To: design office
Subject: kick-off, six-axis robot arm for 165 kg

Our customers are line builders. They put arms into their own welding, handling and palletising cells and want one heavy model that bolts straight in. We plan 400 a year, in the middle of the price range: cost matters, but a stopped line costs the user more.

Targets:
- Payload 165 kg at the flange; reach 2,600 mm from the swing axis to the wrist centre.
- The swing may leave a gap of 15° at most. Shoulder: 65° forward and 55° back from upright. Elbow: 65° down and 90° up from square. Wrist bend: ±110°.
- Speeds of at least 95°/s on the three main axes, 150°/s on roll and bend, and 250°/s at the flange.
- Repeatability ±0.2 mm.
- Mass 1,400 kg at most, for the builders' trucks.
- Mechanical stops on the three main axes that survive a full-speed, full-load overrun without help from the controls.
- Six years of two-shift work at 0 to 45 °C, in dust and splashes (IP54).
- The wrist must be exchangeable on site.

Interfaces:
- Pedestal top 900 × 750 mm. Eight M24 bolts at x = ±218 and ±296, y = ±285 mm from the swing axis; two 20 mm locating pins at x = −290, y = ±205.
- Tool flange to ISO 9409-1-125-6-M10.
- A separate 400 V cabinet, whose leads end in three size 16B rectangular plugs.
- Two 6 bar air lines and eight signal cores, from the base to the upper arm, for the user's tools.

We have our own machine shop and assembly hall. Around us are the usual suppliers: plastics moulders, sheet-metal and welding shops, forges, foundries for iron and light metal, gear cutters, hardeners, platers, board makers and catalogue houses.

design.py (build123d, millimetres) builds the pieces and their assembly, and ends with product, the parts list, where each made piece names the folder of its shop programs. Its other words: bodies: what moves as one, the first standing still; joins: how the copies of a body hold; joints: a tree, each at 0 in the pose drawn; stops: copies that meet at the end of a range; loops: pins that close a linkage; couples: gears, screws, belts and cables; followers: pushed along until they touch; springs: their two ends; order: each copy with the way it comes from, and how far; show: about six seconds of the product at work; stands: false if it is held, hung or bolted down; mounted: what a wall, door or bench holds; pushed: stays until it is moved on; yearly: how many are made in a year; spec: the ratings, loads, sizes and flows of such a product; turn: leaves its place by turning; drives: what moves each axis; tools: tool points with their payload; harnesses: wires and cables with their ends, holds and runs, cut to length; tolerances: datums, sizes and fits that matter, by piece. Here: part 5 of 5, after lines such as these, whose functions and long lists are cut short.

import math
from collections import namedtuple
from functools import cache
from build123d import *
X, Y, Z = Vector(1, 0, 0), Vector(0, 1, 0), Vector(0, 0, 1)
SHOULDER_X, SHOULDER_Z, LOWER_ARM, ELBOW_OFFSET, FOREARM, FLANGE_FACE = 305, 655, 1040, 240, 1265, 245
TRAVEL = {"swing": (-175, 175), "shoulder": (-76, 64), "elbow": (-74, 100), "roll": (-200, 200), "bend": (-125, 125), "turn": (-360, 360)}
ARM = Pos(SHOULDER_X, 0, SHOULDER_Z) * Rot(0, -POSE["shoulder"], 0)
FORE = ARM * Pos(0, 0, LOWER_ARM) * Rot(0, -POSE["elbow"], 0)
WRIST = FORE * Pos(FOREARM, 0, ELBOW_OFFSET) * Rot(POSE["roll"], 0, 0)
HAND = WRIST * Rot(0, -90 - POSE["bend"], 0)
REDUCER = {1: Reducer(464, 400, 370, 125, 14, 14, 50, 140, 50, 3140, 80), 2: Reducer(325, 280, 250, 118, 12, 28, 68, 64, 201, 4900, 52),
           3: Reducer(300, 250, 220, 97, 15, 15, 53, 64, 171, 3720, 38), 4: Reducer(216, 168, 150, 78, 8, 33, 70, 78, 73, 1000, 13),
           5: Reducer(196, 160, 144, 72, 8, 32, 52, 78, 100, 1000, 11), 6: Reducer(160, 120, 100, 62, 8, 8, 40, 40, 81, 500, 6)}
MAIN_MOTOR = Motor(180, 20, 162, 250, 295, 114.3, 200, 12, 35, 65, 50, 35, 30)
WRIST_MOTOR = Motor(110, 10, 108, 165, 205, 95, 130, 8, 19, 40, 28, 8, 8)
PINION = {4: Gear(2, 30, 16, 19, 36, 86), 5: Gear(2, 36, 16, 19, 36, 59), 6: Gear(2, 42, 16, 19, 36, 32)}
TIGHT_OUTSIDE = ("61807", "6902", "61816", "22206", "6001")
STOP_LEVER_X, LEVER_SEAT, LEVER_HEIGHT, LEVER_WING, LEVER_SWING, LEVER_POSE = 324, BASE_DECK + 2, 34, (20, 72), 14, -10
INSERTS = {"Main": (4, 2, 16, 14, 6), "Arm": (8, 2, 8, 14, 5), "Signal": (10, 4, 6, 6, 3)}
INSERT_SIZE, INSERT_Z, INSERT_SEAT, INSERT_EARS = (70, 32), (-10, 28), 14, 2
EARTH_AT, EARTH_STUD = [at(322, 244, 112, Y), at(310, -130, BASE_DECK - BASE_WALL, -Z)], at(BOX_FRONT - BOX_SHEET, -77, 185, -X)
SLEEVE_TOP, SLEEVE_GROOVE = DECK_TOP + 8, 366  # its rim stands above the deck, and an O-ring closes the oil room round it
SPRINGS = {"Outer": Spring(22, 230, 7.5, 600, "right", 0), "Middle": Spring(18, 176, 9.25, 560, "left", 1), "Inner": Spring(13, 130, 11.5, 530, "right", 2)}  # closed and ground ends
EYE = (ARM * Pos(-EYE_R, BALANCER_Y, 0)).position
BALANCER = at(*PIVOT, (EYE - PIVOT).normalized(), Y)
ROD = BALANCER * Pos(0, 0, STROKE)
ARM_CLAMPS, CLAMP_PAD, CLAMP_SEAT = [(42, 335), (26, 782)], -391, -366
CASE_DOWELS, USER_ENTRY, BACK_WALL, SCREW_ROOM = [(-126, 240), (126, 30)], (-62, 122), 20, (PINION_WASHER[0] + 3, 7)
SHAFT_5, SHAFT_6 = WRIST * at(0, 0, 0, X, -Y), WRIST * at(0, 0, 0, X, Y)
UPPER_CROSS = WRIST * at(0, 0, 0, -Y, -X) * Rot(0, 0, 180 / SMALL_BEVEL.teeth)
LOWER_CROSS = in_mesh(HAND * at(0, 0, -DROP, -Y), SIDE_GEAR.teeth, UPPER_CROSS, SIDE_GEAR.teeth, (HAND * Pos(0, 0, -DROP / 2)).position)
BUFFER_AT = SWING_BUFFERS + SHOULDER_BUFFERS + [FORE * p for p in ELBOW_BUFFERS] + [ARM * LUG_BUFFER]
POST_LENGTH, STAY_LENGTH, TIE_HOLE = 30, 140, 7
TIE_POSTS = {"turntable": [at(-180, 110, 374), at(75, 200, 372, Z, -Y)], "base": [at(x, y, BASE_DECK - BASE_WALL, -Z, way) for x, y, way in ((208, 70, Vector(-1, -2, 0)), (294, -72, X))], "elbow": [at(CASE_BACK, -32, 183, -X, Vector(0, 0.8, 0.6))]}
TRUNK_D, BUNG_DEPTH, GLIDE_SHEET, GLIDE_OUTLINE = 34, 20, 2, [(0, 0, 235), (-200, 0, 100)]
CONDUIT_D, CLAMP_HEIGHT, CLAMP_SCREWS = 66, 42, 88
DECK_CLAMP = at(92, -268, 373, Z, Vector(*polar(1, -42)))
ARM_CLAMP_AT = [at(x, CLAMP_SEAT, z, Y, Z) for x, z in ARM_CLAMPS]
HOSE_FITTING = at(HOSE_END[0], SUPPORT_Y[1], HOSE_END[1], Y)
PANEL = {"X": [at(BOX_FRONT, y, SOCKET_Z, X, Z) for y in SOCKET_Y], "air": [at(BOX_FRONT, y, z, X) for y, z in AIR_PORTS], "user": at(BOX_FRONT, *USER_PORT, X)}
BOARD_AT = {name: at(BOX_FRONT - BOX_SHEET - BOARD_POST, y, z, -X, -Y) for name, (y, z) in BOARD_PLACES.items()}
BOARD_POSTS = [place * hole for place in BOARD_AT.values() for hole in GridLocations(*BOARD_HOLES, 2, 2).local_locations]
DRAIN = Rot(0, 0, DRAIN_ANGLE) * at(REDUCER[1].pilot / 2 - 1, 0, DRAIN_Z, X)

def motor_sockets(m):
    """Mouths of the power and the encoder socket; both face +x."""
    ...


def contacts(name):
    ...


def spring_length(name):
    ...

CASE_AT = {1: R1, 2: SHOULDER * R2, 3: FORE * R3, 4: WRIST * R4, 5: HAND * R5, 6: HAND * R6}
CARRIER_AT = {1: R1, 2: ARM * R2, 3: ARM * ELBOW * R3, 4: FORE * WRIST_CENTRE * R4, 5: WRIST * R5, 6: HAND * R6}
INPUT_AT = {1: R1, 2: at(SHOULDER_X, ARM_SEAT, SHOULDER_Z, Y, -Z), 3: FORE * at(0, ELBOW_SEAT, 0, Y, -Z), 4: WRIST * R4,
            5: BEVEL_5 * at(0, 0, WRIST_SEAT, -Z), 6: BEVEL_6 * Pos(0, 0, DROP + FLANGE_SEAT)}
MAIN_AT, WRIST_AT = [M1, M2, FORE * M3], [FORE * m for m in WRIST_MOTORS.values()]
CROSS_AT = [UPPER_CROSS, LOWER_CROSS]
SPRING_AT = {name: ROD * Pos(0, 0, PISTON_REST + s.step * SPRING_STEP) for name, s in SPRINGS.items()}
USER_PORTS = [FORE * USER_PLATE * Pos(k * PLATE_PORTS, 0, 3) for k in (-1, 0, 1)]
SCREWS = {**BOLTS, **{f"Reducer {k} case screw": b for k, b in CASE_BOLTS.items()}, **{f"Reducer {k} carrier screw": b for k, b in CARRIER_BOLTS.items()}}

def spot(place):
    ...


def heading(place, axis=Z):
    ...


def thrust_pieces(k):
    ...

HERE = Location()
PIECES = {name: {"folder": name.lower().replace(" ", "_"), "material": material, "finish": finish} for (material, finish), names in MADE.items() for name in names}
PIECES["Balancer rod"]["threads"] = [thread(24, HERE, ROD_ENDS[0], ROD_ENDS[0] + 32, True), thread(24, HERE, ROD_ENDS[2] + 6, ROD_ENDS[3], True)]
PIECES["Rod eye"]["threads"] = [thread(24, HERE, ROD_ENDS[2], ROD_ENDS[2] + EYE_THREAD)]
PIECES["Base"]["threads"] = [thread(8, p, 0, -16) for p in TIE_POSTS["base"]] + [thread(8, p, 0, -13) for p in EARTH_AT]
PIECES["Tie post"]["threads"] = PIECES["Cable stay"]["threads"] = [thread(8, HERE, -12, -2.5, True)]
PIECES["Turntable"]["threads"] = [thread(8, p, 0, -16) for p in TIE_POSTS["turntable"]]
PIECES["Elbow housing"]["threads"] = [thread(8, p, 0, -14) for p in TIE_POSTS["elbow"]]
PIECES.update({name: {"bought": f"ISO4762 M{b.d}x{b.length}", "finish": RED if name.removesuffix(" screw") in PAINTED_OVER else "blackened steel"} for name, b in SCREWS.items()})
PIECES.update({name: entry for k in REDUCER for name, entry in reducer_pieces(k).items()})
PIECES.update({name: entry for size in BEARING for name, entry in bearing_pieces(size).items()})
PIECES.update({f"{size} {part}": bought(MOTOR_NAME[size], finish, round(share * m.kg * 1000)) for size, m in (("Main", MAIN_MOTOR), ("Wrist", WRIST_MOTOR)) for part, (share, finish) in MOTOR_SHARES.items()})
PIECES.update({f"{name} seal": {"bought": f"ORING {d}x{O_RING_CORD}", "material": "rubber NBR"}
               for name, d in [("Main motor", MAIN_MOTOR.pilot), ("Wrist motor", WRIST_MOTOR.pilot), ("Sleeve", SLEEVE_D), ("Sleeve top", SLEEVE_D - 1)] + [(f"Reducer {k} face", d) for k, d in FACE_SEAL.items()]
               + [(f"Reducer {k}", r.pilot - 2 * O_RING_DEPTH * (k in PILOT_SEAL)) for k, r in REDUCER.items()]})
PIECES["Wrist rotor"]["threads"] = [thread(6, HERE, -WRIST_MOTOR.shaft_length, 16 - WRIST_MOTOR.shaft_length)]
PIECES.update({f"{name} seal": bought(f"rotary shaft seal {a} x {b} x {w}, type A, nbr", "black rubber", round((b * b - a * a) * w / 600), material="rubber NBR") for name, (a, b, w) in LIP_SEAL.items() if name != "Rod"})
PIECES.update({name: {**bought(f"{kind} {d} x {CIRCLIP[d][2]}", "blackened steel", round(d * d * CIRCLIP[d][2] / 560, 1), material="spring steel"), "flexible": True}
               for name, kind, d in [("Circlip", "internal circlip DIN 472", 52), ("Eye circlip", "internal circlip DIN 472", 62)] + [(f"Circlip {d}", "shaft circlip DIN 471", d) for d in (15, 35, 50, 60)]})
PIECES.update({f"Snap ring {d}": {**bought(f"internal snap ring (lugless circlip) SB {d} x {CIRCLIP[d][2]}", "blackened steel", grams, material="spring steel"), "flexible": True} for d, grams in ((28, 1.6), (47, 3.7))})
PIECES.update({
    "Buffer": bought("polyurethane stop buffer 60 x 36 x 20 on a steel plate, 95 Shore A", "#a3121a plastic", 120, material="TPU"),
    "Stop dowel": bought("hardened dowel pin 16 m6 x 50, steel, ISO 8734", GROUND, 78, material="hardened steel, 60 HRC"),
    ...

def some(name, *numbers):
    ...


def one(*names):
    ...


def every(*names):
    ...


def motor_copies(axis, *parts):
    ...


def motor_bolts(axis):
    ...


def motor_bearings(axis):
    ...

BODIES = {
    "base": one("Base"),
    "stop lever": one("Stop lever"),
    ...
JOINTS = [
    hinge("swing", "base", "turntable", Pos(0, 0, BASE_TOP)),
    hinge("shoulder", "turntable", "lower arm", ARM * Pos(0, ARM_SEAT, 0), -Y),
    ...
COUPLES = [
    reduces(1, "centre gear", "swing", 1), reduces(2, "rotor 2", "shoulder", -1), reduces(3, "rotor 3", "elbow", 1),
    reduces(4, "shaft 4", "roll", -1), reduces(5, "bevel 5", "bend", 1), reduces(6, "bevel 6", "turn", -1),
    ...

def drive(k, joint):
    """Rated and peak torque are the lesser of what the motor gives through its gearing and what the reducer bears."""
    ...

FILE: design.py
# What goes on a reducer's input is pressed on while a post stands under that input, so no force goes through the reducer.
PRESSED = [
    ("Drive tube 4-1", "Reducer 4 input-1"), ("Large bevel-1", "Mitre spindle-1"), ("Large bevel-2", "Reducer 5 input-1"), ("Small bevel-1", "Mitre shaft-1"), ("Small bevel-4", "Reducer 6 input-1"),
    *[(f"Small bevel-{k + 1}", f"Cross shaft-{k}") for k in (1, 2)], *[(f"Eye seal-{k}", "Rod eye-1") for k in (1, 2)],
    ("Tube 4 seal-1", "Gear case-1"), ("Tube 5 seal-1", "Drive tube 4-1"), ("Shaft 6 seal-1", "Drive tube 5-1"), ("Rod wiper-1", "Guide tube-1"),
    ("Large muff-1", "Drive tube 5-1"), ("Small muff-1", "Drive shaft 6-1"), *[(f"Needle bearing-{k}", "Mitre spindle-1") for k in (1, 2)], *[(f"Side dowel-{k}", "Tilt housing-1") for k in (1, 2)],
    ("Drain bush-1", "Base-1"), ("Sleeve bung-1", "Cable sleeve-1"), ("Stop pin-1", "Turntable-1"), ("Stop dowel-1", "Elbow housing-1"), ("Pinion pin-1", "Gear case-1"),
    ("Trunnion pin-1", "Turntable-1"), ("Trunnion pin-2", "Balancer bracket-1"), ("Eye pin-1", "Lower arm-1"), ("Shaft seal-1", "Side case-1"),
    ("Bush-1", "Balancer barrel-1"), ("Bush-2", "Balancer barrel-1"), ("Bush-3", "Guide tube-1"), ("Bush-4", "Guide tube-1"), ("Guide tube-1", "Balancer cap-1"),
    *[(f"Bracket dowel-{k}", "Turntable-1") for k in (1, 2)], *[(f"Case dowel-{k}", "Elbow housing-1") for k in (1, 2)],
    *[(f"Board post-{k + 1}", "Connector box-1") for k in range(len(BOARD_POSTS))],
]
SEATS = [("61820", 1, "Centre gear-1", "Turntable-1"), ("22206", 1, "Eye pin-1", "Rod eye-1"), ("6012", 1, "Drive tube 4-1", "Gear case-1"),
         ("61807", 1, "Drive tube 5-1", "Drive tube 4-1"), ("61816", 1, "Wrist body-1", "Side case-1"),
         ("6902", 1, "Drive shaft 6-1", "Drive tube 5-1"), ("6010", 1, "Pinion 1-1", "Turntable-1"), ("6001", 1, "Pinion pin-1", "Pinion 4-1"), *[("6007", k, "Mitre spindle-1", "Bevel cartridge-1") for k in (1, 2)],
         *[("6205", k, "Cross shaft-1", "Wrist body-1") for k in (1, 2)], *[("6205", k, "Cross shaft-2", "Tilt housing-1") for k in (3, 4)]]
JOINS = [[a, b, "press"] for a, b in PRESSED]
JOINS += [[f"Bearing {name} outer-{k}", bore, "press"] if name in TIGHT_OUTSIDE else [f"Bearing {name} inner-{k}", shaft, "press"] for name, k, shaft, bore in SEATS]
JOINS += [["Earth stud-1", "Connector box-1", "weld"], ["Box gasket-1", "Base-1", "glue"], ["Glide sheet-1", "Base cover-1", "glue"], ["Grommet-1", "Elbow housing-1", "snap"], *[[f"Box plate-{k}", "Connector box-1", "glue"] for k in (1, 2)]]
# Not listed: every thread gets a locking compound, and the flat joints round the oil (motor adapter, gear case, forearm root, side case, both covers) and the base cover a flange sealant


def put(copies, frame, way, travel):
    return {"put": [copies] if isinstance(copies, str) else copies, "from": heading(frame, way), "travel": travel}


def group(name, first, *steps):
    return {"group": name, "steps": [{"put": [first] if isinstance(first, str) else first}, *steps]}


def drive_in(name, frame=HERE, copies=None):
    copies = copies or every(name)
    b = SCREWS[name]
    return put(copies, frame * b.places[int(copies[0].rpartition("-")[2]) - 1], Z, b.length + 45)


def reducer(k):
    return one(f"Reducer {k} case", f"Reducer {k} carrier", f"Reducer {k} input", *thrust_pieces(k)) + some(f"Reducer {k} main bearing", 1, 2)


def bolt_case(k):
    return drive_in(f"Reducer {k} case screw", CASE_AT[k])


def bolt_carrier(k):
    return drive_in(f"Reducer {k} carrier screw", CARRIER_AT[k])


def bearing(name, k=1):
    return [f"Bearing {name} inner-{k}", f"Bearing {name} outer-{k}"]


def fit_motor(k):
    place, unit = (MAIN_AT + WRIST_AT)[k - 1], motor_copies(k, "motor", "rotor", "brake", "encoder") + motor_bearings(k)
    pinion = [put(copies, place, -Z, 100) for copies in (f"Pinion {k}-1", f"Pinion washer-{k - 3}", f"Pinion screw-{k - 3}", *[bearing("6001")] * (k == 4))] * (k in PINION)
    return [group(f"motor {k}", unit, put(motor_copies(k, "motor seal"), place, -Z, 80), *pinion), put(f"@motor {k}", place, Z, 420 if k == 1 else 260), put(motor_bolts(k), place, Z, 300)]


def fit_buffers(*numbers):
    return [step for k in numbers for step in (put(f"Buffer-{k}", BUFFER_AT[k - 1], Z, 20), drive_in("Buffer screw", copies=some("Buffer screw", 2 * k - 1, 2 * k)))]


def cross_shaft(k):
    place = CROSS_AT[k - 1]
    return group(f"cross shaft {k}", f"Cross shaft-{k}", put(bearing("6205", 2 * k - 1), place, Z, 50), put(bearing("6205", 2 * k), place, -Z, 60),
                 put(f"Mitre shim-{k + 1}", place, Z, 30), put(f"Small key-{2 * k + 1}", place, X, 30), put(f"Small bevel-{k + 1}", place, Z, 30))


CASE_3_SCREWS = every("Reducer 3 case screw")
ORDER = [
    # The shims are chosen from the mounting distance of each lapped pair before its mitres are pressed on.
    group("mitre shaft", "Mitre shaft-1", put("Mitre thrust bearing-1", WRIST, X, 30), put("Mitre shim-1", WRIST, X, 30), put("Small key-2", SHAFT_6, X, 6), put("Small bevel-1", WRIST, X, 30)),
    group("cartridge", "Mitre spindle-1", put("Needle bearing-1", WRIST, X, 20), put("Needle bearing-2", WRIST, -X, 20), put(bearing("6007", 2), WRIST, X, 40), put("Large shim-1", WRIST, X, 40),
          put("Large key-4", SHAFT_5, X, 50), put("Large bevel-1", WRIST, X, 40), put("Bevel cartridge-1", WRIST, -X, 290), put(bearing("6007", 1), WRIST, -X, 70), put("Circlip 35-2", WRIST, -X, 60),
          put("@mitre shaft", WRIST, X, 360), *[put(copy, WRIST, -X, 50) for copy in ("Mitre thrust bearing-2", "Small shim-2", "Circlip 15-3")]),
    group("tube 5", "Drive tube 5-1", put("Steady bearing-1", WRIST, X, 330), put("Needle screw-1", SHAFT_5, -X, 20), put("Large muff-1", WRIST, X, 40)),
    group("shaft 6", "Drive shaft 6-1", put("Small muff-1", WRIST, X, 30)),
    cross_shaft(1), cross_shaft(2),
    group("reducer 5", reducer(5), put("Large shim-2", WRIST, Y, 40), put("Large key-5", INPUT_AT[5], X, 10), put("Large bevel-2", WRIST, Y, 40), put(one("Reducer 5 seal", "Reducer 5 face seal"), WRIST, Y, 70)),
    group("reducer 6", reducer(6), put("Mitre shim-4", HAND, Z, 30), put("Small key-7", INPUT_AT[6], X, 10), put("Small bevel-4", HAND, Z, 30), put("Reducer 6 seal-1", HAND, Z, 70), put("Reducer 6 face seal-1", HAND, -Z, 20)),
    group("side case", "Side case-1", put(bearing("61816"), HAND, -Y, 30), put("Shaft seal-1", HAND, -Y, 20)),
    group("wrist", "Wrist body-1", put("@cartridge", WRIST, -X, 320), drive_in("Cartridge screw"), put("@cross shaft 1", WRIST, Y, 130), put("Circlip-1", WRIST, Y, 40),
          put("Tilt housing-1", HAND, -Z, 220), put("@reducer 5", WRIST, -Y, 120), bolt_carrier(5), bolt_case(5), put("Wrist cover-1", HAND, -Y, 30), drive_in("Wrist cover screw"),
          put("@cross shaft 2", HAND, Y, 130), put("@side case", HAND, Y, 60), drive_in("Side case screw"), put(some("Side dowel", 1, 2), HAND, Y, 70), put("Small key-4", UPPER_CROSS, X, 6), put("Small key-6", LOWER_CROSS, X, 6),
          put("Side gear-1", HAND, Y, 30), put("Side gear-2", HAND, Y, 30), put(some("Circlip 15", 1, 2), HAND, Y, 20), put("Side cover-1", HAND, Y, 20), drive_in("Side cover screw"),
          put("@reducer 6", HAND, -Z, 80), bolt_case(6), put("Tool flange-1", HAND, -Z, 20), bolt_carrier(6), put("Oil plug-9", HAND, -Y, 20), put("Oil plug-10", HAND, Y, 20),
          put("Taper plug-1", WRIST, Z, 20), put("Taper plug-2", WRIST, -Z, 20), put("Taper plug-3", HAND, X, 20)),
    group("reducer 4", "Drive tube 4-1", put("Large key-2", SHAFT_6, X, 10),
          put(reducer(4), FORE, X, 50), put("Reducer 4 seal-1", FORE, X, 30), put("Reducer 4 face seal-1", FORE, -X, 750)),
    # A fitting sleeve carries each lip over keyseats and grooves, and comes off before the bearing goes on. The two inner seals follow their shafts, from the open back.
    group("forearm", "Gear case-1", put("Tube 4 seal-1", FORE, X, 20), put("Forearm-1", FORE, X, 20), drive_in("Forearm screw"), put("Pinion pin-1", FORE, -X, 70), put("@reducer 4", FORE, X, 780), bolt_carrier(4),
          put("Circlip 60-2", FORE, -X, 70), put(bearing("6012"), FORE, -X, 70), put("Large key-1", SHAFT_6, X, 8), put("Wheel 4-1", FORE, -X, 60), put("Circlip 60-1", FORE, -X, 30),
          put("@tube 5", FORE, X, 860), put("Tube 5 seal-1", FORE, -X, 60), put(bearing("61807"), FORE, -X, 60), put("Snap ring 47-1", FORE, -X, 60),
          put("Large key-3", SHAFT_5, X, 8), put("Wheel 5-1", FORE, -X, 60), put("Circlip 35-1", FORE, -X, 40),
          put("@shaft 6", FORE, X, 880), put("Shaft 6 seal-1", FORE, -X, 50), put(bearing("6902"), FORE, -X, 40), put("Snap ring 28-1", FORE, -X, 40),
          put("Small shim-1", FORE, -X, 40), put("Small key-1", SHAFT_6, X, 8), put("Wheel 6-1", FORE, -X, 40), put("Pinion washer-4", FORE, -X, 20), put("Pinion screw-4", FORE, -X, 30)),
    group("pinion 1", "Pinion 1-1", put(bearing("6010"), HERE, Z, 120), put("Circlip 50-1", HERE, Z, 100)),
    group("stop block", "Stop block-1", *fit_buffers(5, 6)),
    # The inner trunnion pin is pressed into the bare turntable, while a ring anvil backs the web.
    group("turntable", "Turntable-1", put("Trunnion pin-1", HERE, Y, 90), drive_in("Trunnion screw", copies=some("Trunnion screw", 1, 2, 3, 4)),
          put("Stop pin-1", HERE, -Z, 130), put("Sleeve top seal-1", HERE, -Z, 90), put(some("Bracket dowel", 1, 2), HERE, Z, 30), *fit_buffers(3, 4),
          put(some("Oil plug", 1, 2) + some("Tie post", 1, 2), HERE, Z, 30), put(some("Oil plug", 3, 4), HERE, Y, 100)),
    group("lower arm", "Lower arm-1", *[{"put": [f"Arm clamp-{2 - k}"], "path": [heading(ARM, way) for way in (Y * 30, Vector(36 - x, 0, 190 - z), Y * -180)]} for k, (x, z) in enumerate(ARM_CLAMPS[::-1])],
          drive_in("Arm clamp screw"), *fit_buffers(7), put(one("Reducer 2 face seal", "Reducer 3 face seal"), HERE, Y, 100), put(reducer(2), HERE, Y, 60), bolt_carrier(2), put(reducer(3), HERE, Y, 100), bolt_carrier(3), put(one("Reducer 2 seal", "Reducer 3 seal"), HERE, Y, 60)),
    group("spring pack", "Balancer rod-1", put("Piston-1", ROD, -Z, 60), put("Piston nut-1", ROD, -Z, 40), *[put(f"{name} spring-1", ROD, Z, 540) for name in reversed(SPRINGS)]),
    group("cap", "Balancer cap-1", put("Guide tube-1", ROD, -Z, 50), put("Bush-3", ROD, Z, 90), put("Bush-4", ROD, -Z, 50), put("Rod wiper-1", ROD, Z, 10)),
    # A press closes the cap against the springs, and a spacer on the rod holds them until the pins are in; neither tool is listed
    group("balancer", "Balancer barrel-1", put("Bush-1", HERE, Y, 50), put("Bush-2", HERE, -Y, 50), put("@spring pack", ROD, Z, 460), put("@cap", ROD, Z, 340), drive_in("Balancer cap screw"),
          put("Rod eye-1", ROD, Z, 40), put(bearing("22206"), HERE, Y, 40), put("Eye circlip-1", HERE, Y, 20), put("Eye seal-1", HERE, Y, 20), put("Eye seal-2", HERE, -Y, 20), put("Eye spacer-1", HERE, Y, 20),
          put("Balancer lid-1", ROD, -Z, 20), drive_in("Balancer lid screw")),
    group("user plate", "User plate-1", put(["Air union-3", "Air union-4", "User socket-2"], FORE, X, 30), put(some("Panel nut", 4, 5, 6), FORE, -X, 30)),
    group("box", "Connector box-1", put("Box plate-1", HERE, Y, 10), put("Box plate-2", HERE, -Y, 10), put("Earth stud-1", HERE, -X, 90), put("Earth nut-1", HERE, -X, 90),
          put(some("Board post", *range(1, 9)), HERE, X, 30), put(some("Panel socket", 1, 2, 3) + ["Air union-1", "Air union-2", "User socket-1"], HERE, X, 30),
          drive_in("Socket screw"), put([f"{name} insert-1" for name in INSERTS], HERE, X, 50), put(some("Coding pin", *range(1, 7)), HERE, X, 30), drive_in("Insert screw"),
          put(some("Panel nut", 1, 2, 3), HERE, -X, 90), put(one("Encoder board", "Brake board"), HERE, -X, 90), drive_in("Board screw")),
    # The base stands on a trestle, open from below, until its cover is on; two guide studs lead the turntable onto its pilot.
    {"put": ["Base-1"]}, put(some("Cable stay", 2, 3), HERE, -Z, 30),
    *fit_buffers(1, 2), put("Stop lever-1", HERE, Z, 50), put("Lever sleeve-1", HERE, Z, 110), drive_in("Stop lever screw"),
    put(some("Box post", 1, 2, 3, 4), HERE, X, 20), put("Earth washer-1", HERE, Y, 20), put("Earth screw-1", HERE, Y, 20), put("Earth washer-2", HERE, -Z, 20), put("Earth screw-2", HERE, -Z, 20),
    put("Reducer 1 seal-1", HERE, Z, 20), put(reducer(1), HERE, Z, 100), bolt_case(1), put("Centre gear-1", HERE, Z, 20), drive_in("Centre gear screw"), put(bearing("61820"), HERE, Z, 20),
    put("Reducer 1 face seal-1", HERE, Z, 60), put("@turntable", HERE, Z, 140), bolt_carrier(1), put("Sleeve seal-1", HERE, -Z, 200), put("Cable sleeve-1", HERE, -Z, 400), drive_in("Sleeve screw"),
    *[put(copy, DRAIN, Z, 100) for copy in ("Drain bush-1", "Drain pipe-1", "Oil plug-11")], put("@pinion 1", HERE, Z, 100), put("Motor adapter-1", HERE, Z, 110), drive_in("Adapter screw"), *fit_motor(1),
    put("@lower arm", HERE, -Y, 160), bolt_case(2), *fit_motor(2),
    # The balancer slides onto the inner trunnion pin with its eye lowered, and swings up into the clevis.
    {**put("@balancer", HERE, -Y, 460), "turn": {"at": spot(BALANCER), "axis": [0, 1, 0], "angle": 12}},
    put("Eye pin-1", HERE, -Y, 120), drive_in("Eye pin screw"), put("Grease nipple-1", HERE, -Y, 20),
    {"put": ["Deck clamp-1"], "path": [[0, 0, 10], [0, -240, 0]]}, {"put": every("Deck clamp screw"), "path": [[0, 0, 30], heading(DECK_CLAMP, X * 35), [0, -260, 0]]},
    put("Balancer bracket-1", HERE, Z, 30), drive_in("Bracket screw"), put("Trunnion pin-2", HERE, -Y, 90), drive_in("Trunnion screw", copies=some("Trunnion screw", 5, 6, 7, 8)),
    put("Elbow housing-1", HERE, Y, 80), drive_in("Reducer 3 case screw", CASE_AT[3], CASE_3_SCREWS[1:-1]),
    {"put": [CASE_3_SCREWS[0], CASE_3_SCREWS[-1]], "path": [heading(FORE, Y * 94), heading(FORE, X * 60)]},  # these two go in through the dry room
    put("Stop dowel-1", HERE, -Y, 220), put("@stop block", HERE, -Y, 220), drive_in("Stop block screw"),
    put("Elbow stop-1", HERE, -Y, 220), drive_in("Elbow stop screw"), put(some("Case dowel", 1, 2), FORE, X, 20),
    put(["Grommet-1", "Oil plug-5", "Oil plug-6", "Cable stay-1"], FORE, -X, 30), put(some("Oil plug", 7, 8), HERE, Y, 20),
    put("@forearm", FORE, X, 60), drive_in("Gear case screw"), *[step for k in (3, 4, 5, 6) for step in fit_motor(k)],
    put("@wrist", FORE, X, 90), *[drive_in("Reducer 4 case screw", CASE_AT[4], [copy]) for copy in every("Reducer 4 case screw")],
    group("support", "Hose support-1", put("Hose fitting-1", HERE, Y, 100), drive_in("Hose fitting screw")), put("@support", HERE, -Y, 20), drive_in("Support screw"),
    put("Sleeve bung-1", HERE, Z, 25), put("@user plate", FORE, X, 30), drive_in("User plate screw"), put("Box gasket-1", HERE, X, 90), put("@box", HERE, X, 90), drive_in("Box screw"),
    group("cover", "Base cover-1", put("Glide sheet-1", HERE, Z, 10)), put("@cover", HERE, -Z, 20), drive_in("Base cover screw"),
]

# Supply rails, all fused in the controller's cabinet, whose stop circuit cuts the drives and lets the brakes fall in:
#   400 V three-phase, one drive an axis: at rated joint torque 15 and 17 A to motors 1 and 2 (socket 1), 15 A to motor 3 and up to 5.5 A to motors 4 to 6 (socket 2)
#   24 V, 3.9 A (socket 3) to the brake board, where two safety relays, one on each stop channel, cut it; each brake has a fuse and two wires in its motor's power plug,
#     and returns by a line of its own (socket 3) to its drive's brake output. One axis at a time is released by hand at the cabinet, or by a release unit on socket 3, from outside the arm's reach
#   5 V, 0.6 A (socket 3) to the encoder board, which feeds each encoder, with the 3.6 V of its cell, through a screened cable of three pairs; the board earths the screens
#   24 V user signals and two air lines run from the base's panel to the plate on the gear case
PHASE_AMPS, BRAKE_AMPS, ENCODER_AMPS = {1: 15, 2: 17, 3: 15, 4: 5.5, 5: 5.5, 6: 4.5}, {k: 0.85 if k < 4 else 0.45 for k in REDUCER}, 0.1
PHASE_MM2 = {k: 4 if k < 4 else 1 for k in REDUCER}
COLOURS = ["white", "brown", "green", "yellow", "grey", "pink", "blue", "red"]
EXITS = {1: (Vector(0, 0.6, -0.8),) * 2, 2: (-X, -X), 3: (-X, -X), 4: (Vector(-0.6, -0.8, 0), -Y), 5: (Vector(-0.6, 0, -0.8), -Z), 6: (Vector(-0.6, 0, -0.8), -Z)}
SERVICE_LOOP = {"Main": [[270, -180, 70], [260, -195, 140], [320, -185, 160]], "Arm": [[285, -165, 85], [275, -145, 155], [330, -112, 160]]}
BOARD_TAILS = {1: (130, 130), 2: (120, 120), 3: (115, 110), 4: (105, 105), 5: (100, 100), 6: (100, 90)}


def way_through(frame, *points):
    return [spot(frame * Pos(p)) for p in points]


def hold(frame, point, along, **words):
    return {"at": spot(frame * Pos(point)), "along": heading(frame, Vector(along).normalized()), **words}


def tied(copy, place, height):
    """A bundle that lies across the tip of a post."""
    return hold(place, (0, 0, height), Y, tie=copy)


def end_on(copy, by, place, z):
    return {"on": copy, "by": by, "at": spot(place * Pos(0, 0, z)), "out": heading(place, -Z), "row": heading(place, X)}


def axis_ends(k):
    place, (motor,) = (MAIN_AT + WRIST_AT)[k - 1], motor_copies(k, "motor")
    plugs = zip(("power", "encoder"), ("M23 6" if k < 4 else "M17 7", "M12 8"), motor_sockets(MAIN_MOTOR if k < 4 else WRIST_MOTOR), EXITS[k])
    return {**{f"{name} {k}": {"on": motor, "by": by, "at": spot(place * Pos(mouth)), "out": heading(place, X), "exit": heading(HERE if k < 3 else FORE, way), "keyed": f"marked {k}"} for name, by, mouth, way in plugs},
            **{f"{board} J{k}": {"board": f"{board} board-1", "ref": f"J{k}", "keyed": f"marked {k}"} for board in BOARD_AT}}


def insert_end(name):
    place = PANEL["X"][list(INSERTS).index(name)]
    pins = {str(n + 1): spot(place * p * Pos(0, 0, INSERT_Z[0])) for n, p in enumerate(contacts(name))}
    return end_on(f"{name} insert-1", "spring", place, INSERT_Z[0]) | {"pins": pins, "keyed": f"{len(pins)} contacts, and its own two coding pins"}


def motor_cores(k):
    """Net, colour, section, amps and the contact in the box, for each core of a motor's cable."""
    socket, first = ("Main", 4 * k - 3) if k < 3 else ("Arm", 4 * k - 11)
    phases = [(f"{net}{k}", colour, PHASE_MM2[k], PHASE_AMPS[k] * (n < 3), f"{socket}.{first + n}") for n, (net, colour) in enumerate([("U", "brown"), ("V", "black"), ("W", "grey"), ("PE", "green-yellow")])]
    return phases + [(f"{net}{k}", colour, 0.34, BRAKE_AMPS[k], f"Brake J{k}.{n + 1}") for n, (net, colour) in enumerate([("FEED", "red"), ("BRAKE", "blue")])]


def motor_cable(k):
    """Phases, earth and the brake's pair under one screen and a PUR jacket, which the motor's plug grips and seals."""
    return {"kind": f"4x{PHASE_MM2[k]} screened robot cable 600 V, ETFE cores", "d": 11 if k < 4 else 7.5, "from": "jackets", "to": f"power {k}",
            "cores": [[net, str(6 * k + n - 5), str(n + 1), f"{colour} {mm2} mm2", amps] for n, (net, colour, mm2, amps, _) in enumerate(motor_cores(k))]}


def motor_tails(k):
    return [[net, f"jackets.{6 * k + n - 5}", contact, f"{mm2} mm2 {colour} ETFE flex 600 V", amps] for n, (net, colour, mm2, amps, contact) in enumerate(motor_cores(k))]


def encoder_cable(k):
    """Three twisted pairs, and the screen's drain wire."""
    nets = ["BACKUP", "GND", "+5V", "GND", f"B{k}", f"A{k}"]
    return {"kind": "6x0.14 screened robot cable", "d": 5, "from": f"Encoder J{k}", "to": f"encoder {k}",
            "cores": [[net, str(n + 2), str(n + 1), COLOURS[n], ENCODER_AMPS] for n, net in enumerate(nets)] + [["SCREEN", "1", "8", "black", 0]]}


def sleeved(*via):
    return {"via": list(via), "cover": "sleeve"}


def in_conduit(*via):
    return {"via": list(via), "cover": "conduit 50"}


USER_ENDS = {"air 1": end_on("Air union-1", "fitting", PANEL["air"][0], -16), "air 2": end_on("Air union-2", "fitting", PANEL["air"][1], -16),
             "air 3": end_on("Air union-3", "fitting", USER_PORTS[0], -16), "air 4": end_on("Air union-4", "fitting", USER_PORTS[2], -16),
             "user 1": end_on("User socket-1", "M12 8", PANEL["user"], -16), "user 2": end_on("User socket-2", "M12 8", USER_PORTS[1], -16)}
PANEL_NETS = ["+5V", *[f"{line}{k}" for k in REDUCER for line in "AB"], "GND"]
BRAKE_LINES = [("STOPA", 0.03), *[(f"BRAKE{k}", amps) for k, amps in BRAKE_AMPS.items()], ("STOPB", 0.03), ("CHECK", 0.01)]

# The leads let the box come 120 off the base, to reach the cell and the fuses.
# All lines cross axis 1 in one sleeved trunk, which lies in a single open turn on the glide sheet; it is tied to its stay and gripped by the bung at the swing's zero.
# The motor cables keep their jackets as far as the bung. Below it, in the closed base, their cores go on loose in the trunk's closed PUR sleeve, where they bear the twist best.
# Their screens are clamped in the plugs' shells, and crimped to the earth cores where the jackets end.
HARNESSES = [
    {"name": "Panel", "after": "Board screw-1",
     "ends": {"socket": insert_end("Signal"), **{board: {"board": f"{board} board-1", "ref": "J7"} for board in BOARD_AT},
              "stop": {"board": "Brake board-1", "ref": "J8"}},
     "holds": {"fork": hold(HERE, (375, 45, 55), Y)},
     "runs": [["socket", 135, "fork"], ["fork", 165, "Encoder"], ["fork", 160, "Brake"], ["fork", 130, "stop"]],
     "cables": [{"kind": "14x0.14 screened cable", "d": 6.4, "from": "socket", "to": "Encoder",
                 "cores": [[net, str(n + 1), str(n + 1), COLOURS[n % 8], 6 * ENCODER_AMPS if net in ("+5V", "GND") else 0.05] for n, net in enumerate(PANEL_NETS)] + [["SCREEN", "15", "15", "black", 0]]}],
     "wires": [["+24V", "socket.16", "Brake.1", "1 mm2 red", 3.9], ["GND", "socket.17", "Brake.2", "1 mm2 blue", 0.1]]
     + [[net, f"socket.{n + 18}", f"stop.{n + 1}", f"0.34 mm2 {COLOURS[n % 8]}", amps] for n, (net, amps) in enumerate(BRAKE_LINES)]},
    {"name": "Earth strap", "after": "Support screw-1", "runs": [["base", 300, "box"]], "wires": [["PE", "base.1", "box.1", "4 mm2 green-yellow"]],
     "ends": {"base": {"on": "Earth screw-2", "by": "ring M8", "at": spot(EARTH_AT[1] * Pos(0, 0, 2)), "out": [0, 1, 0], "row": [0, 0, -1]},
              "box": {"on": "Earth stud-1", "by": "ring M6", "at": spot(EARTH_STUD * Pos(0, 0, 1)), "out": [0, 1, 0], "row": [-1, 0, 0]}}},
    {"name": "Arm", "after": "Support screw-1",
     "ends": {"Main": insert_end("Main"), "Arm": insert_end("Arm"), "jackets": hold(HERE, (0, 0, SLEEVE_TOP - BUNG_DEPTH - 20), -Z, by="strip", body="turntable"), **{key: end for k in REDUCER for key, end in axis_ends(k).items()}, **USER_ENDS},
     "holds": {"Encoder": hold(HERE, (318, 120, 150), (0.5, 1, 0.3)), "Brake": hold(HERE, (335, 100, 85), (0.5, 1, 0)),
               "box": tied("Cable stay-2", TIE_POSTS["base"][0], STAY_LENGTH + 12.5), "tails": tied("Cable stay-3", TIE_POSTS["base"][1], STAY_LENGTH + 8),
               "bung": hold(HERE, (0, 0, SLEEVE_TOP - 8), Z, by="Sleeve bung-1", after="Sleeve bung-1"),
               "post": tied("Tie post-1", TIE_POSTS["turntable"][0], POST_LENGTH + 11.5), "rib": tied("Tie post-2", TIE_POSTS["turntable"][1], POST_LENGTH + 8),
               "deck": hold(DECK_CLAMP, (0, 0, CLAMP_HEIGHT), X, by="Deck clamp-1"),
               **{f"arm {n + 1}": hold(ARM * place, (0, 0, CLAMP_HEIGHT), X, by=f"Arm clamp-{n + 1}") for n, place in enumerate(ARM_CLAMP_AT)},
               "support": hold(FORE * HOSE_FITTING, (0, 0, -2), Z, by="Hose fitting-1"), "stay": tied("Cable stay-1", FORE * TIE_POSTS["elbow"][0], STAY_LENGTH + 11),
               "near": hold(FORE, (-20, -160, 300), (-1, 0.2, -1)), "far": hold(FORE, (-72, 85, 101), Y), "plate": hold(FORE, (150, -50, 95), (0.3, 0.4, -1))},
     "runs": [sleeved("box", 185, "tails"), *[sleeved("tails", 390, *loop, socket) for socket, loop in SERVICE_LOOP.items()],
              sleeved("box", 270, [275, 20, 60], [270, 10, 120], [265, 60, 150], "Encoder"), sleeved("box", 240, [275, 20, 60], [320, 5, 80], [328, 55, 88], "Brake"),
              *[[board, length, f"{board} J{k}"] for k in REDUCER for board, length in zip(BOARD_AT, BOARD_TAILS[k])],
              sleeved("box", 1280, [100, 145, 34], [0, 190, 27], [-135, 135, 27], [-190, 0, 27], [-145, -125, 27], [-50, -180, 30], [35, -135, 48], [30, -50, 95], [0, 0, 190], "jackets"), sleeved("jackets", 32, "bung"),
              sleeved("bung", 290, [-22, 6, 448], [-78, 20, 472], [-145, 42, 445], "post"),
              ["post", 335, [-175, 185, 460], [-165, 200, 545], "power 1"], ["post", 435, [-160, 220, 540], "encoder 1"], sleeved("post", 335, [-140, 198, 412], [-60, 218, 412], "rib"), ["rib", 245, "power 2"], ["rib", 300, "encoder 2"],
              sleeved("bung", 360, [4, -20, 440], [15, -70, 460], [35, -150, 435], [52, -222, 415], "deck"),
              in_conduit("deck", 825, [191, -358, 457], [241, -405, 570], [283, -421, 690], [283, -387, 795], [252, -336, 873], "arm 1"),
              in_conduit("arm 1", 449, "arm 2"),
              in_conduit("arm 2", 925, [-150, -366, 1396], [-191, -415, 1456], [-213, -459, 1541], [-211, -483, 1631], [-186, -487, 1722], [-137, -465, 1810], [-80, -408, 1877], [-29, -326, 1911], "support"),
              sleeved("support", 430, *way_through(FORE, (296, -152, 352), (245, -132, 388), (165, -138, 402), (80, -154, 376)), "near"),
              sleeved("near", 205, *way_through(FORE, (-55, -110, 248)), "stay"), ["near", 145, "power 4"], ["stay", 500, *way_through(FORE, (-100, 40, 80), (-135, 100, -50), (-115, 128, -135)), "power 3"], ["near", 160, "encoder 4"],
              sleeved("near", 410, *way_through(FORE, (-55, -135, 220), (-20, -75, 135), (90, *USER_ENTRY), (118, *USER_ENTRY)), "plate"),
              sleeved("stay", 155, "far"), ["far", 250, *way_through(FORE, (-88, 150, 175)), "power 5"], ["far", 120, "power 6"],
              *[["far", length, f"encoder {k}"] for k, length in ((3, 300), (5, 235), (6, 95))],
              ["air 1", 365, "box"], ["air 2", 370, "box"], ["user 1", 350, "box"], ["plate", 145, "air 3"], ["plate", 190, "air 4"], ["plate", 160, "user 2"]],
     "wires": [wire for k in REDUCER for wire in motor_tails(k)],
     "cables": [*map(motor_cable, REDUCER), *map(encoder_cable, REDUCER), *[{"kind": "PU hose 6x4", "d": 6, "from": f"air {n}", "to": f"air {n + 2}"} for n in (1, 2)],
                {"kind": "8x0.14 screened robot cable", "d": 5.4, "from": "user 1", "to": "user 2", "cores": [[f"USER{n + 1}", str(n + 1), str(n + 1), colour, 0.5] for n, colour in enumerate(COLOURS)]}]},
]

TOOL_POINT, PAYLOAD = spot(HAND * Pos(0, 0, -FLANGE_FACE)), 165

product = {
    "name": "Six-axis industrial robot arm, 165 kg",
    "yearly": 400,
    "pieces": PIECES,
    "bodies": BODIES,
    "joins": JOINS,
    "tolerances": {"together": [["Tilt housing", "Side case"]]},
    "joints": JOINTS,
    "couples": COUPLES,
    "followers": [{"joint": "stop lever", "between": ["Stop lever-1", "Stop pin-1"], "pushed": True}],
    "stops": [{"joint": "stop lever", "at": s * LEVER_SWING - LEVER_POSE, "between": ["Stop lever-1", f"Buffer-{k}"]} for k, s in ((1, 1), (2, -1))],
    "loops": [{"between": ["rod", "lower arm"], "at": spot(Pos(EYE)), "axis": [0, 1, 0]}],
    "springs": [{"copy": f"{name} spring-1", "from": ["barrel", spot(place * Pos(0, 0, spring_length(name)))], "to": ["rod", spot(place)]} for name, place in SPRING_AT.items()],
    "drives": [drive(k + 1, joint) for k, joint in enumerate(TRAVEL)],
    "tools": [{"on": "Tool flange-1", "at": TOOL_POINT, "payload_kg": PAYLOAD}],
    "harnesses": HARNESSES,
    "order": ORDER,
    "show": [
        {"move": {"shoulder": -62, "elbow": 18, "roll": -7, "bend": 40}, "seconds": 1.3},
        {"move": {"shoulder": -25, "elbow": 30, "bend": 0, "turn": 120}, "seconds": 1},
        {"move": {"swing": -180, "roll": 90, "bend": 60}, "seconds": 1.6},
        {"move": {"shoulder": -64, "elbow": 12, "roll": -7, "bend": 48, "turn": -90}, "seconds": 1.2},
        {"move": {joint: 0 for joint in TRAVEL}, "seconds": 1.7},
    ],
    "stands": False,
    "mounted": ["Base-1"],
    "spec": {"grams": 1200000, "volts": 400, "mates": [["Tool flange-1", "PCD 125"]],
             "flows": [{"of": "air", "bar": 6, "in": spot(a * Pos(0, 0, 20)), "out": spot(b * Pos(0, 0, 20)), "bore": 3.5} for a, b in zip(PANEL["air"], USER_PORTS[::2])]},
}
